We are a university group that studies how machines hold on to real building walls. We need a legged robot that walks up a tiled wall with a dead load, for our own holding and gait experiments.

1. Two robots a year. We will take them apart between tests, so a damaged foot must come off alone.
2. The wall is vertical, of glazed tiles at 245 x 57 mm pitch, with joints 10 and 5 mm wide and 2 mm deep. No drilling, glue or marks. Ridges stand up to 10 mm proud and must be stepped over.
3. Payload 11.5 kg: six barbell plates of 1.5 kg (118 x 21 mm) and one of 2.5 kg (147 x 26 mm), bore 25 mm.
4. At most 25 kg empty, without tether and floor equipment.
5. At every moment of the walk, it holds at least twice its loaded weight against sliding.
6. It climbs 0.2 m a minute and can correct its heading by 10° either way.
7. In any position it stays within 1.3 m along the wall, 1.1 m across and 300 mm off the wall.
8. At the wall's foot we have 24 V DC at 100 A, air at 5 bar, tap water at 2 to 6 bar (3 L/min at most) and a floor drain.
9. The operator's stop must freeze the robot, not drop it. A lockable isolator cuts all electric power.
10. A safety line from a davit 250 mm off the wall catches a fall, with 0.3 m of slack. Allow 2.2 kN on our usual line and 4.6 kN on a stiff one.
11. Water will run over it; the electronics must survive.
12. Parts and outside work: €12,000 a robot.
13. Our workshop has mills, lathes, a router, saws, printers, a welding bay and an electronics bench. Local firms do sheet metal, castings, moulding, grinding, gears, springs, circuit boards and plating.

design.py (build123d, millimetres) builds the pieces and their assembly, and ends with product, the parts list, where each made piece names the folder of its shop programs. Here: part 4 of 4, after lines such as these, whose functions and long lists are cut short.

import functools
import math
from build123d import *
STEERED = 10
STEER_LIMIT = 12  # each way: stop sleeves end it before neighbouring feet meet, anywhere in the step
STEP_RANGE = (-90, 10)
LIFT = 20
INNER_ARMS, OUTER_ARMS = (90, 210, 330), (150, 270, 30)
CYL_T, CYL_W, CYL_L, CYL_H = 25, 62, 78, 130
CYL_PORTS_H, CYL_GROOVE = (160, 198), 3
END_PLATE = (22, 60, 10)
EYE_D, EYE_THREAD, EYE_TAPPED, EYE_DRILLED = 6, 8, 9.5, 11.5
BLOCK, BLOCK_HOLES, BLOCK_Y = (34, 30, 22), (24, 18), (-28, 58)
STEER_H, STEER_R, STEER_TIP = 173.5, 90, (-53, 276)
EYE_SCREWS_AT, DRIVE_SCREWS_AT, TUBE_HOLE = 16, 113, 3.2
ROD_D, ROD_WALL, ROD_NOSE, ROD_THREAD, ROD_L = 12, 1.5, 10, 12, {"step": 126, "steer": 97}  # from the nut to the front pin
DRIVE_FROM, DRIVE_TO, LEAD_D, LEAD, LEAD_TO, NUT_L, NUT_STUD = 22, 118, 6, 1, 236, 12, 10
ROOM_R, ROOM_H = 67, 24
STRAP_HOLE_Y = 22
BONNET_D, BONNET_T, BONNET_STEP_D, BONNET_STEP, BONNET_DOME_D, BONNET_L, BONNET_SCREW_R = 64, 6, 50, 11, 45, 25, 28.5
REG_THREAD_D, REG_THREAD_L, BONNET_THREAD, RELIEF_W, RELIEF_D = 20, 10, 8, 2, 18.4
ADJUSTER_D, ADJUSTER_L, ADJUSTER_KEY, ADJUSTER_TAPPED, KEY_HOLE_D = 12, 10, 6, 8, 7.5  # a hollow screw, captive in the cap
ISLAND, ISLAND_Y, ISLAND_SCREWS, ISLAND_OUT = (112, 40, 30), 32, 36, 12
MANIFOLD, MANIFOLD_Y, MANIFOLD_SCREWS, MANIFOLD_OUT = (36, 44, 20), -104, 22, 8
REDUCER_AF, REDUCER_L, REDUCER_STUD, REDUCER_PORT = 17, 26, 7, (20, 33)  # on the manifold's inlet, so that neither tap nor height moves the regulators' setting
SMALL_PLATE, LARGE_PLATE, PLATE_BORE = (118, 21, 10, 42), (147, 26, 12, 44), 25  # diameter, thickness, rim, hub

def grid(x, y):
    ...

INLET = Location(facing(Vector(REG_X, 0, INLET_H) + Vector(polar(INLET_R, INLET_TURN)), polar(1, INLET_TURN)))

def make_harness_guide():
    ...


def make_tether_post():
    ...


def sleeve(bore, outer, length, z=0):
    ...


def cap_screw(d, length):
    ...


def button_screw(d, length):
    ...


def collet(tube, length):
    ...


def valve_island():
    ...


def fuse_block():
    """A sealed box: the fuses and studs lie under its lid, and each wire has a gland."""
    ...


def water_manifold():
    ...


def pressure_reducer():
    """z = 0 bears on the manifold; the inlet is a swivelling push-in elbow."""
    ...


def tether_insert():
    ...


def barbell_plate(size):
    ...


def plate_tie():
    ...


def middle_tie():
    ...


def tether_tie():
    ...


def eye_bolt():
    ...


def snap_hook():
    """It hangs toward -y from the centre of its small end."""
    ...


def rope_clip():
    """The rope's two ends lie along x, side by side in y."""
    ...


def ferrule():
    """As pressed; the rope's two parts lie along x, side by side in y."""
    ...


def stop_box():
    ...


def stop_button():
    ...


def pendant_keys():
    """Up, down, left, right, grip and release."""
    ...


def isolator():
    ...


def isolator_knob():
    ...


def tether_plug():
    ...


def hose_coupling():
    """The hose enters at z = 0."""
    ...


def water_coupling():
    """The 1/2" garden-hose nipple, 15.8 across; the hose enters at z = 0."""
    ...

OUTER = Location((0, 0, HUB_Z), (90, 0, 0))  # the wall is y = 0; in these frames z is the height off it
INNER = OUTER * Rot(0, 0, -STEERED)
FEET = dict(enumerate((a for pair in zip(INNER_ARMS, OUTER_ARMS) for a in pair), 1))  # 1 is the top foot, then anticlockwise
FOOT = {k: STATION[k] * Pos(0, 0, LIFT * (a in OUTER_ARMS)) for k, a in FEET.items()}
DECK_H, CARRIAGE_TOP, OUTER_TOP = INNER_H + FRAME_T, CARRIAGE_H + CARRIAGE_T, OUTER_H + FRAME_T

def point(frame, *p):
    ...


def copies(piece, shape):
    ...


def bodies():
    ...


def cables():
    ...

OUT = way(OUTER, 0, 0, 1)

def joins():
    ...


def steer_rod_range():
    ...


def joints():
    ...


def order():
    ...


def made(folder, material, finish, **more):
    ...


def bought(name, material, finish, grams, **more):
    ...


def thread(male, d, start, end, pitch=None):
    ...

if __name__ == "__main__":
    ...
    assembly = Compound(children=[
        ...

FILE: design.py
        *copies("Valve island", valve_island()),  # Valve island
        *copies("Island collet", collet(4, ISLAND_OUT)),  # Island collet
        *copies("Fuse block", fuse_block()),  # Fuse block
        *copies("Water manifold", water_manifold()),  # Water manifold
        *copies("Pressure reducer", pressure_reducer()),  # Pressure reducer
        *copies("Unit screw", cap_screw(4, 25)),  # Unit screw
        *copies("Harness guide", make_harness_guide()),  # Harness guide
        *copies("Guide screw", button_screw(4, 12)),  # Guide screw
        *copies("Tether post", make_tether_post()),  # Tether post
        *copies("Tether grip", tether_insert()),  # Tether grip
        *copies("Tether tie", tether_tie()),  # Tether tie
        *copies("Post insert", sleeve(4, 5, 8, -8)),  # Post insert
        *copies("Post screw", button_screw(4, 25)),  # Post screw
        *copies("Tether plug", tether_plug()),  # Tether plug
        *copies("Main isolator", isolator()),  # Main isolator
        *copies("Isolator knob", isolator_knob()),  # Isolator knob
        *copies("Hose coupling", hose_coupling()),  # Hose coupling
        *copies("Water coupling", water_coupling()),  # Water coupling
        *copies("Stop box", stop_box()),  # Stop box
        *copies("Stop button", stop_button()),  # Stop button
        *copies("Pendant keys", pendant_keys()),  # Pendant keys
        *copies("Safety eye", eye_bolt()),  # Safety eye
        *copies("Snap hook", snap_hook()),  # Snap hook
        *copies("Rope ferrule", ferrule()),  # Rope ferrule
        *copies("Rope clip", rope_clip()),  # Rope clip
        *copies("Small barbell plate", barbell_plate(SMALL_PLATE)),  # Small barbell plate
        *copies("Large barbell plate", barbell_plate(LARGE_PLATE)),  # Large barbell plate
        *copies("Plate tie", plate_tie()),  # Plate tie
        *copies("Middle tie", middle_tie()),  # Middle tie
    ])

    ALU, STAINLESS, ACETAL, BLACK_ALU = "aluminium 6061-T6", "stainless steel 304", "acetal (POM)", "#26262b anodised aluminium"
    CYLINDER = "twin-rod air cylinder TN20x20, 1 to 10 bar"
    SCREW_DRIVE = "planetary lead screw drive 19 x 96: motor 24 V 16 W with encoder, gearbox 16:1, thrust bearings, self-locking Tr6x1 screw and nut"
    FAN_MOTOR = "frameless brushless motor 50x20, 24 V 400 W, with Hall sensors and winding thermistor"
    PUMP_UNIT, VALVE_UNIT = "diaphragm vacuum pump for wet air, 24 V 9 W, -80 kPa, 13 L/min", "solenoid water valve 24 V 4 W, normally closed, 6 mm push-in"
    ISLAND_UNIT = "valve island, two 5/3 closed-centre solenoid valves 24 V 1 W with 5 bar pilots, inlet check valve, regulator set to 1.6 bar, exhaust throttles, three 4 mm outlets a port"
    LEVER_UNIT, ISOLATOR_UNIT = "lever connector 3 x 4 mm2, 32 A", "two-pole isolator switch 48 V DC 200 A, lockable"
    STOP_UNIT = "control pendant with six keys on RS-485 and emergency stop, 1 NC, 24 V 6 A"
    SAFETY_UNIT = "eye bolt M6 with snap hook 4x50"
    STUD = [thread(True, 5, [0, 0, 0], [0, 0, -4])]
    ROD_SOCKET = [thread(False, 10, [0, 0, 0], [0, 0, ROD_THREAD], 1)]
    LAMINATE, POST_STEEL, EPDM = "phenolic laminate", "alloy steel 42CrMo4", "rubber EPDM"
    INNER_FEET, OUTER_FEET = ([k for k in FEET if FEET[k] in arms] for arms in (INNER_ARMS, OUTER_ARMS))
    lifts = lambda feet, to: {f"lift {k}": to for k in feet}
    fans = lambda feet, turns: {f"fan {k}": -360 * turns for k in feet}

    product = {
        "name": "Six-footed wall-climbing robot with water-ring suction feet",
        "yearly": 2,
        "pieces": {
            "Inner frame": made("inner_frame", LAMINATE, "#25252b plastic"),
            "Outer frame": made("outer_frame", LAMINATE, "#25252b plastic"),
            "Inner bracket": made("inner_bracket", ALU, BLACK_ALU),
            "Outer bracket": made("outer_bracket", ALU, BLACK_ALU),
            "Bracket dowel": {"bought": "ISO2338 4x16"},
            "Bracket screw": {"bought": "ISO7380 M5x30", "finish": "zinc steel"},  # class 10.9: a fall on a stiff line without the absorber puts 7.4 kN on each of the top pair
            "Lift cylinder": bought(CYLINDER, ALU, "aluminium", 270, threads=[thread(False, 5, [0, -CYL_W / 2, h - CYL_H], [0, 5 - CYL_W / 2, h - CYL_H]) for h in CYL_PORTS_H]),
            "Lift rods": bought(CYLINDER, "steel C45", "dark grey metal", 140, threads=[thread(False, 5, [0, s * STRAP_HOLE_Y, 0], [0, s * STRAP_HOLE_Y, END_PLATE[2]]) for s in (-1, 1)]),
            "Cylinder screw": {"bought": "ISO4762 M4x45", "finish": "stainless steel"},
            "Cylinder switch": bought("two-point magnetic cylinder switch with clamp screw, 24 V, 2 x PNP, IP67", "PA6", "black plastic", 1),
            "Air fitting": bought("push-in fitting M5, 4 mm tube", "brass C360", "brass", 4, threads=STUD),
            "Air collet": bought("push-in fitting M5, 4 mm tube", ACETAL, "#3c50c8 plastic", 0.3),
            "Guide shaft": bought("linear shaft 8 h6 x 250, hardened and hard-chromed", "hardened shaft steel", "chrome", 98),
            "Shaft support": bought("shaft support SK8 with clamp screw", ALU, "aluminium", 24),
            "Support screw": {"bought": "ISO4762 M5x20", "finish": "stainless steel"},
            "End bumper": bought("rubber stop ring 8x14x3", "rubber NBR", "black rubber", 0.4),
            "Linear block": bought("linear ball bearing block SC8UU", ALU, "aluminium", 52, threads=[thread(False, 4, [x, y, BLOCK[2] / 2], [x, y, BLOCK[2] / 2 - 10]) for x, y in grid(*BLOCK_HOLES)]),
            "Block shim": made("block_shim", ALU, "aluminium"),
            "Block screw": {"bought": "ISO10642 M4x16", "finish": "stainless steel"},
            "End switch": bought("inductive proximity switch 8x8, 2 mm on all metals, 24 V NPN", "PBT-GF30", "black plastic", 8),
            "Switch screw": {"bought": "ISO4762 M3x16", "finish": "stainless steel"},
            "Carriage": made("carriage", ALU, BLACK_ALU),
            "Pivot housing": made("pivot_housing", ALU, "aluminium"),
            "Pivot screw": {"bought": "ISO4762 M5x12", "finish": "stainless steel"},
            "Pivot outer ring": {"bought": "BEARING 6005"},
            "Pivot inner ring": {"bought": "BEARING 6005"},
            "Pivot spacer": made("pivot_spacer", ALU, "aluminium"),
            "Pivot spindle": made("pivot_spindle", ALU, "aluminium"),
            "Pivot washer": made("pivot_washer", ALU, "aluminium"),
            "Pivot clamp screw": {"bought": "ISO10642 M6x16", "finish": "stainless steel"},
            "Spindle screw": {"bought": "ISO7380 M5x20", "finish": "stainless steel"},
            "Actuator tube": made("actuator_tube", ALU, "aluminium"),
            "Step tube": made("step_tube", ALU, "aluminium"),
            "Actuator eye": made("actuator_eye", ALU, "aluminium"),
            "Actuator collar": made("actuator_collar", ALU, "aluminium"),
            "Rod bush": bought("polymer plain bush 12x14x7", ACETAL, "grey plastic", 0.4),
            "Tube screw": {"bought": "ISO7380 M3x6 with nylon locking patch", "finish": "stainless steel"},
            "Tube grommet": made("tube_grommet", EPDM, "black rubber"),
            "Screw drive": bought(SCREW_DRIVE, STAINLESS, "steel", 140, threads=[thread(False, 3, [0, s * 9.4, DRIVE_SCREWS_AT], [0, s * 3.9, DRIVE_SCREWS_AT]) for s in (-1, 1)]),
            "Lead screw": bought(SCREW_DRIVE, STAINLESS, "stainless steel", 24),
            "Lead nut": bought(SCREW_DRIVE, "phosphor bronze", "bronze", 29, threads=[thread(True, 10, [0, 0, 0], [0, 0, NUT_STUD], 1)]),
            "Push rod": made("push_rod", STAINLESS, "stainless steel", threads=ROD_SOCKET),
            "Steer rod": made("steer_rod", STAINLESS, "stainless steel", threads=ROD_SOCKET),
            "Rod plug": bought("tube end plug 12x1.5", "PA6", "light grey plastic", 0.6),
            "Stop sleeve": made("stop_sleeve", ALU, "aluminium"),
            "Step post": made("step_post", POST_STEEL, "nickel"),
            "Steer post": made("steer_post", POST_STEEL, "nickel"),
            "Rear post screw": {"bought": "ISO7380 M5x40", "finish": "stainless steel"},
            "Steer post screw": {"bought": "ISO7380 M5x45", "finish": "stainless steel"},
            "Step rod screw": {"bought": "ISO7380 M5x30", "finish": "stainless steel"},
            "Steer rod screw": {"bought": "ISO7380 M5x25", "finish": "stainless steel"},
            "Strap": made("strap", "aluminium 5052-H32", "aluminium"),
            "Strap screw": {"bought": "ISO7380 M5x12", "finish": "stainless steel"},
            "Lug insert": {"bought": "INSERT M5x8"},
            "Lug screw": {"bought": "ISO7380 M5x12 with nylon locking patch", "finish": "stainless steel"},
            "Chamber": made("chamber", "PETG", "white paint"),
            "Foam ring": made("foam_ring", "foam", "#d8d6d0 foam"),  # firm closed-cell nitrile foam
            "Motor housing": made("motor_housing", ALU, BLACK_ALU),
            "Motor cap": made("motor_cap", ALU, BLACK_ALU),
            "Motor insert": {"bought": "INSERT M3x6"},
            "Motor screw": {"bought": "ISO4762 M3x45 with nylon locking patch", "finish": "stainless steel"},
            "Housing O-ring": {"bought": "ORING 37x2", "material": "rubber NBR"},
            "Lip seal": bought("rotary shaft lip seal 8x16x5", "rubber NBR", "black rubber", 1.5),
            "Fan stator": bought(FAN_MOTOR, "electrical steel M270-35A", "copper", 130),
            "Fan rotor": bought(FAN_MOTOR, "steel C45", "steel", 72),
            "Fan outer ring": {"bought": "BEARING 608", "finish": "stainless steel"},
            "Fan inner ring": {"bought": "BEARING 608", "finish": "stainless steel"},
            "Wave spring": bought("bearing preload wave washer 17x21.7, free height 1.6", "stainless spring steel 301", "stainless steel", 0.3, flexible=True),
            "Motor grommet": made("motor_grommet", EPDM, "black rubber"),
            "Sealant bed": bought("polyurethane marine sealant", "rubber", "white rubber", 10),
            "Cooling plate": made("cooling_plate", ALU, "aluminium"),
            "Cooling screw": {"bought": "ISO10642 M3x10 with nylon locking patch", "finish": "stainless steel"},
            "Fan shaft": made("fan_shaft", "stainless steel 303", "stainless steel"),
            "Fan": made("fan", "PETG", "white plastic"),
            "Fan hub": made("fan_hub", ALU, "aluminium"),
            "Fan washer": bought("penny washer 3.2x15x1", STAINLESS, "stainless steel", 1.3),
            "Fan screw": {"bought": "ISO7380 M3x8 with nylon locking patch", "finish": "stainless steel"},
            "Hose barb": bought("hose barb with 5 mm spigot", "PA6", "#3c50c8 plastic", 0.4),
            "Sense filter": bought("hydrophobic PTFE membrane filter 15 mm, with spigot and barb", "PC", "#3c50c8 plastic", 1),
            "Vent valve": bought("miniature solenoid vent valve 24 V 1 W, normally closed", STAINLESS, "#28385c paint", 16),
            "Valve core": bought("pin-operated water valve core, 6 mm cartridge, seat 3.6, closing spring 0.1 N", "brass C360", "brass", 2),
            "Diaphragm": made("diaphragm", EPDM, "black rubber"),
            "Diaphragm ring": made("diaphragm_ring", EPDM, "black rubber"),
            "Diaphragm disc": made("diaphragm_disc", STAINLESS, "stainless steel"),
            "Regulator bonnet": made("regulator_bonnet", ALU, "#c9a03c anodised aluminium", threads=[thread(False, REG_THREAD_D, [0, 0, BONNET_L], [0, 0, BONNET_L - BONNET_THREAD], 1)]),
            "Bonnet screw": {"bought": "TAPPING 2.9x16", "finish": "dark grey metal"},
            "Regulator spring": made("regulator_spring", STAINLESS, "stainless steel"),
            "Regulator cap": made("regulator_cap", ACETAL, "black plastic", threads=[thread(True, REG_THREAD_D, [0, 0, -RELIEF_W], [0, 0, -REG_THREAD_L], 1),
                                                                                     thread(False, ADJUSTER_D, [0, 0, -REG_THREAD_L], [0, 0, ADJUSTER_TAPPED], 1)]),
            "Regulator adjuster": bought("hollow lock screw M12x1x10 with nylon locking patch", STAINLESS, "stainless steel", 6, threads=[thread(True, ADJUSTER_D, [0, 0, 0], [0, 0, ADJUSTER_L], 1)]),
            "Inlet insert": {"bought": "INSERT M5x8"},
            "Water fitting": bought("push-in fitting M5, 6 mm tube", "brass C360", "nickel", 6, threads=STUD),
            "Water collet": bought("push-in fitting M5, 6 mm tube", ACETAL, "#3c50c8 plastic", 0.4),
            "Vacuum pump": bought(PUMP_UNIT, "PA6-GF30", "#3c3e44 plastic", 110),
            "Pump motor": bought(PUMP_UNIT, "galvanised steel DX51D", "zinc steel", 170),
            "Pump tie": bought("cable tie 3.6x200", "PA6", "white plastic", 0.9, flexible=True),
            "Water valve": bought(VALVE_UNIT, ACETAL, "white plastic", 25),
            "Valve collet": bought(VALVE_UNIT, ACETAL, "#3c50c8 plastic", 0.4),
            "Valve coil": bought(VALVE_UNIT, "copper", "#34363c plastic", 55),
            "Valve yoke": bought(VALVE_UNIT, "galvanised steel DX51D", "zinc steel", 7),
            "Coil nut": bought(VALVE_UNIT, "PA6", "#d23c46 plastic", 0.4),
            "Valve tie": bought("cable tie 3.6x150", "PA6", "white plastic", 0.6, flexible=True),
            "Speed controller": bought("sensored brushless speed controller 24 V 40 A, potted, with motor temperature input and an enable input that cuts and brakes", "FR4", "black plastic", 30),
            "Foot tray": made("foot_tray", "PETG", "clear"),
            "Tray washer": {"bought": "NYLON M3"},
            "Tray screw": {"bought": "TAPPING 2.9x9.5", "finish": "stainless steel"},
            "Foot board": made("foot_board", "FR4", "red plastic"),
            "Foot hood": made("foot_hood", "PETG", "clear"),
            "Foot gasket": made("foot_gasket", "foam", "#26262b foam"),  # soft closed-cell EPDM foam
            "Foot outer seal": made("foot_outer_seal", EPDM, "black rubber"),
            "Foot inner seal": made("foot_inner_seal", EPDM, "black rubber"),
            "Sense grommet": bought("grommet 5x7", EPDM, "black rubber", 0.2),
            "Board fuse": bought("sealed inline fuse holder, 2.5 mm2 tail, with fuse 32 V 2 A", "PA6", "black plastic", 3),
            "Board screw": {"bought": "TAPPING 2.9x6.5", "finish": "stainless steel"},
            "Hood screw": {"bought": "TAPPING 2.9x16", "finish": "stainless steel"},
            "Breather": bought("membrane vent 10 mm on a self-adhesive PET ring, IP67", "PET", "white plastic", 0.05),
            "Lever connector": bought(LEVER_UNIT, "PA6", "light grey plastic", 3.5),
            "Connector levers": bought(LEVER_UNIT, "PA6", "#f0641e plastic", 0.8),
            "Main tray": made("main_tray", "PETG", "clear"),
            "Main tray washer": {"bought": "NYLON M4"},
            "Main board": made("main_board", "FR4", "blue plastic"),
            "Main hood": made("main_hood", "PETG", "clear"),
            "Main gasket": made("main_gasket", "foam", "#26262b foam"),
            "Main left seal": made("main_left_seal", EPDM, "black rubber"),
            "Main right seal": made("main_right_seal", EPDM, "black rubber"),
            "Main end seal": made("main_end_seal", EPDM, "black rubber"),
            "Valve island": bought(ISLAND_UNIT, ALU, "dark grey paint", 330),
            "Island collet": bought(ISLAND_UNIT, ACETAL, "#3c50c8 plastic", 0.3),
            "Fuse block": bought("sealed fuse box IP67 with glands, 32 V 100 A, negative bus: six fuses 20 A, one 5 A", "PBT-GF30 V0", "black plastic", 130),
            "Water manifold": bought("water manifold with strainer, inlet M10x1 and six 6 mm push-in outlets", "PBT-GF30", "black plastic", 45,
                                     threads=[thread(False, 10, [0, 0, MANIFOLD[2] + MANIFOLD_OUT], [0, 0, MANIFOLD[2]], 1)]),
            "Pressure reducer": bought("inline water pressure reducer, 1.5 to 10 bar in, preset 1 bar out, 4 L/min, M10x1 with 6 mm push-in elbow", "brass C360", "nickel", 55,
                                       threads=[thread(True, 10, [0, 0, 0], [0, 0, -REDUCER_STUD], 1)]),
            "Unit screw": {"bought": "ISO4762 M4x25", "finish": "stainless steel"},
            "Harness guide": made("harness_guide", "PETG", "black plastic"),
            "Guide screw": {"bought": "ISO7380 M4x12", "finish": "stainless steel"},
            "Tether post": made("tether_post", "PETG", "black plastic"),
            "Tether grip": bought("split five-hole cable gland insert 26 mm", EPDM, "black rubber", 5),
            "Tether tie": bought("cable tie 3.6x100", "PA6", "white plastic", 0.4, flexible=True),
            "Post insert": {"bought": "INSERT M4x8"},
            "Post screw": {"bought": "ISO7380 M4x25", "finish": "stainless steel"},
            "Tether plug": bought("two-pole supply plug 24 V DC 120 A", "PC V0", "red plastic", 70),
            "Main isolator": bought(ISOLATOR_UNIT, "PC V0", "black plastic", 250),
            "Isolator knob": bought(ISOLATOR_UNIT, "PA6", "red plastic", 20),
            "Hose coupling": bought("quick coupling nipple DN 5 with push-in tail", "brass C360", "nickel", 20),
            "Water coupling": bought("garden-hose nipple 1/2 inch with 6 mm push-in tail", ACETAL, "#3c50c8 plastic", 9),
            "Stop box": bought(STOP_UNIT, "PC", "light grey plastic", 190),
            "Stop button": bought(STOP_UNIT, "PA6", "red plastic", 20),
            "Pendant keys": bought(STOP_UNIT, "silicone", "black rubber", 8),
            "Safety eye": bought(SAFETY_UNIT, STAINLESS, "stainless steel", 9, threads=[thread(True, EYE_D, [0, 0, 0], [0, 0, -EYE_THREAD])]),
            "Snap hook": bought(SAFETY_UNIT, STAINLESS, "stainless steel", 11),
            "Rope ferrule": bought("swaged oval sleeve for 3 mm stainless wire rope", "copper", "nickel", 4),
            "Rope clip": bought("wire rope clip 3 mm", STAINLESS, "stainless steel", 8),
            "Small barbell plate": bought("barbell plate 1.5 kg, bore 25", "cast iron", "#a8abb0 metal", 1500),
            "Large barbell plate": bought("barbell plate 2.5 kg, bore 25", "cast iron", "#a8abb0 metal", 2500),
            "Plate tie": bought("cable tie 3.6x200", "PA6", "black plastic", 0.9, flexible=True),
            "Middle tie": bought("cable tie 3.6x250", "PA6", "black plastic", 1, flexible=True),
        },
        "bodies": bodies(),
        # The inserts are melted in; the speed controllers stick on with foam tape, and so do the lever connectors
        # The cooling plate lies on the motor's spigot with thermal paste, and in the sealant, which shuts the galleries; gaskets and lead seals are self-adhesive.
        # Threadlocker goes only where metal meets metal: on the screws of the cylinders' end plates, posts and pivot, on the lead nuts' studs and on the safety eye.
        # Screws with a nylon locking patch go in dry.
        "joins": joins(),
        "joints": joints(),
        "stops": [*({"joint": "step", "at": end, "between": [f"Linear block-{i}", f"End bumper-{i}"]} for i, end in enumerate(STEP_RANGE, 1)),
                  *({"joint": "steer rod", "at": end, "between": ["Lead nut-2", f"Stop sleeve-{i}"]} for i, end in enumerate(steer_rod_range(), 1))],
        "loops": [{"between": ["steer rod", "carriage"], "at": point(INNER, *STEER_TIP, STEER_H), "axis": OUT}],
        "couples": [{"follows": "step screw", "drive": "step", "ratio": 360 / LEAD, "between": ["Lead screw-1", "Lead nut-1"], "unit": True},
                    {"follows": "steer screw", "drive": "steer rod", "ratio": -360 / LEAD, "between": ["Lead screw-2", "Lead nut-2"], "unit": True}],
        # A fan needs 0.65 N m at 38 rev/s to balance 57 kPa: 15.6 A, 155 W into the water, and 30 W of loss, which leave its housing 15 K over the water. Its peak is the speed controller's limit of 24 A.
        # The step finds its zero at the end switches; the steering at a stop sleeve, with its bridge switched down to 0.4 A, when the encoder stands still.
        "drives": [{"joint": "step", "by": ["Screw drive-1", "Lead screw-1"], "rated": 340, "peak": 650, "speed": 13},
                   {"joint": "steer", "by": ["Screw drive-2", "Lead screw-2"], "rated": 28, "peak": 54, "speed": 9},
                   *({"joint": f"lift {k}", "by": [f"Lift cylinder-{k}", f"Lift rods-{k}"], "rated": 75, "peak": 100, "speed": 30} for k in FEET),
                   *({"joint": f"fan {k}", "by": [f"Fan stator-{k}", f"Fan rotor-{k}"], "rated": 0.7, "peak": 1.0, "speed": 90 * 360} for k in FEET)],
        "tools": [{"on": "Outer frame-1", "at": point(OUTER, 0, 0, OUTER_TOP), "payload_kg": 11.5}],
        "stands": False,
        "mounted": [f"Foam ring-{k}" for k in INNER_FEET],
        # Rails. 24 V, 100 A: ground supply with its own main fuse, tether plug, main isolator, tether (2 x 10 mm2, silicone), fuse block.
        #   From there 20 A to each foot (2.5 mm2), where a 2 A fuse starts the board's thin branch, and 5 A to the main board (0.75 mm2, a 10 A plug).
        # 24 V, 3.1 A peak, stopped: a relay on the main board feeds the two H-bridges and the air valves; its coil is fed through the pendant's stop button.
        #   A stop halts both screws and centres both valves, so every foot stays where it is. It also drops the RUN line to the feet, which cuts and brakes every fan
        #   that has under 15 kPa of vacuum, without the firmware. Feet that hold stay on, or the robot would fall; the main isolator cuts everything.
        # 3.3 V: a converter on the main board, a regulator on each foot board.
        # Step and steering motors with their encoders (1.5 A peak, self-locking screws, no brakes): a DRV8871 each, six-core leads. End switches: three-core leads to two inputs.
        # Valve island (4 x 1 W): four MOSFETs, five-core lead. Tilt sensor: on the main board. Pendant: supply, stop loop and RS-485 in the five-core control lead.
        # Foot boards: a four-core lead each, with the one-wire bus, RUN, and the foot's own HOLD line, which is high only while it is down and has vacuum.
        # Fan motor (24 A peak): three leads of 2.5 mm2, and one for its Hall sensors and thermistor, to a 40 A speed controller on the lever connectors, commanded and enabled by the foot board.
        # Cylinder switch (up, down): four-core lead to the foot board. The cups are open toward the wall, so a fan starts only at "down" and stops after 3 s without vacuum, and "up" shorts its enable line.
        # Pump (0.4 A), water valve and vent valve: a MOSFET and a diode each on the foot board, which also carries the vacuum sensor.
        # Air, 5 bar: tether, valve island. From its regulator, 1.6 bar: two tubes to each cylinder, one valve for each tripod. Water: tether, reducer to 1 bar, manifold, water valve, regulator, fan room, bleed.
        # The lines to the outer feet and the steering motor are held only at their ends and guides; each has a service loop, and is 60 mm or more longer than its longest way.
        "cables": cables(),
        "order": order(),
        "show": [{"move": {"steer": -STEERED - STEER_LIMIT, **fans(INNER_FEET, 2)}, "seconds": 1},
                 {"move": {"steer": -STEERED, "step": STEP_RANGE[1], **fans(INNER_FEET, 4)}, "seconds": 0.6},
                 {"move": {**lifts(OUTER_FEET, -LIFT), **fans(INNER_FEET, 5)}, "seconds": 0.4},
                 {"move": {**fans(INNER_FEET, 6), **fans(OUTER_FEET, 1)}, "seconds": 0.3},
                 {"move": {**lifts(INNER_FEET, LIFT), **fans(OUTER_FEET, 2)}, "seconds": 0.4},
                 {"move": {"step": STEP_RANGE[0], **fans(OUTER_FEET, 5)}, "seconds": 1.3},
                 {"move": {**lifts(INNER_FEET, 0), **fans(OUTER_FEET, 6)}, "seconds": 0.4},
                 {"move": {**fans(INNER_FEET, 7), **fans(OUTER_FEET, 7)}, "seconds": 0.3},
                 {"move": {**lifts(OUTER_FEET, 0), **fans(INNER_FEET, 8)}, "seconds": 0.4},
                 {"move": {"step": 0, "steer": 0, **fans(INNER_FEET, 11)}, "seconds": 1.3}],
        "spec": {"grams": 28500,
                 "volts": 24,
                 "flows": [{"of": "water", "bar": 1, "in": point(FOOT[1] * INLET, 0, 0, 10), "out": point(FOOT[1], -ROOM_R, 0, ROOM_H + 1), "bore": 1.2}]},
    }
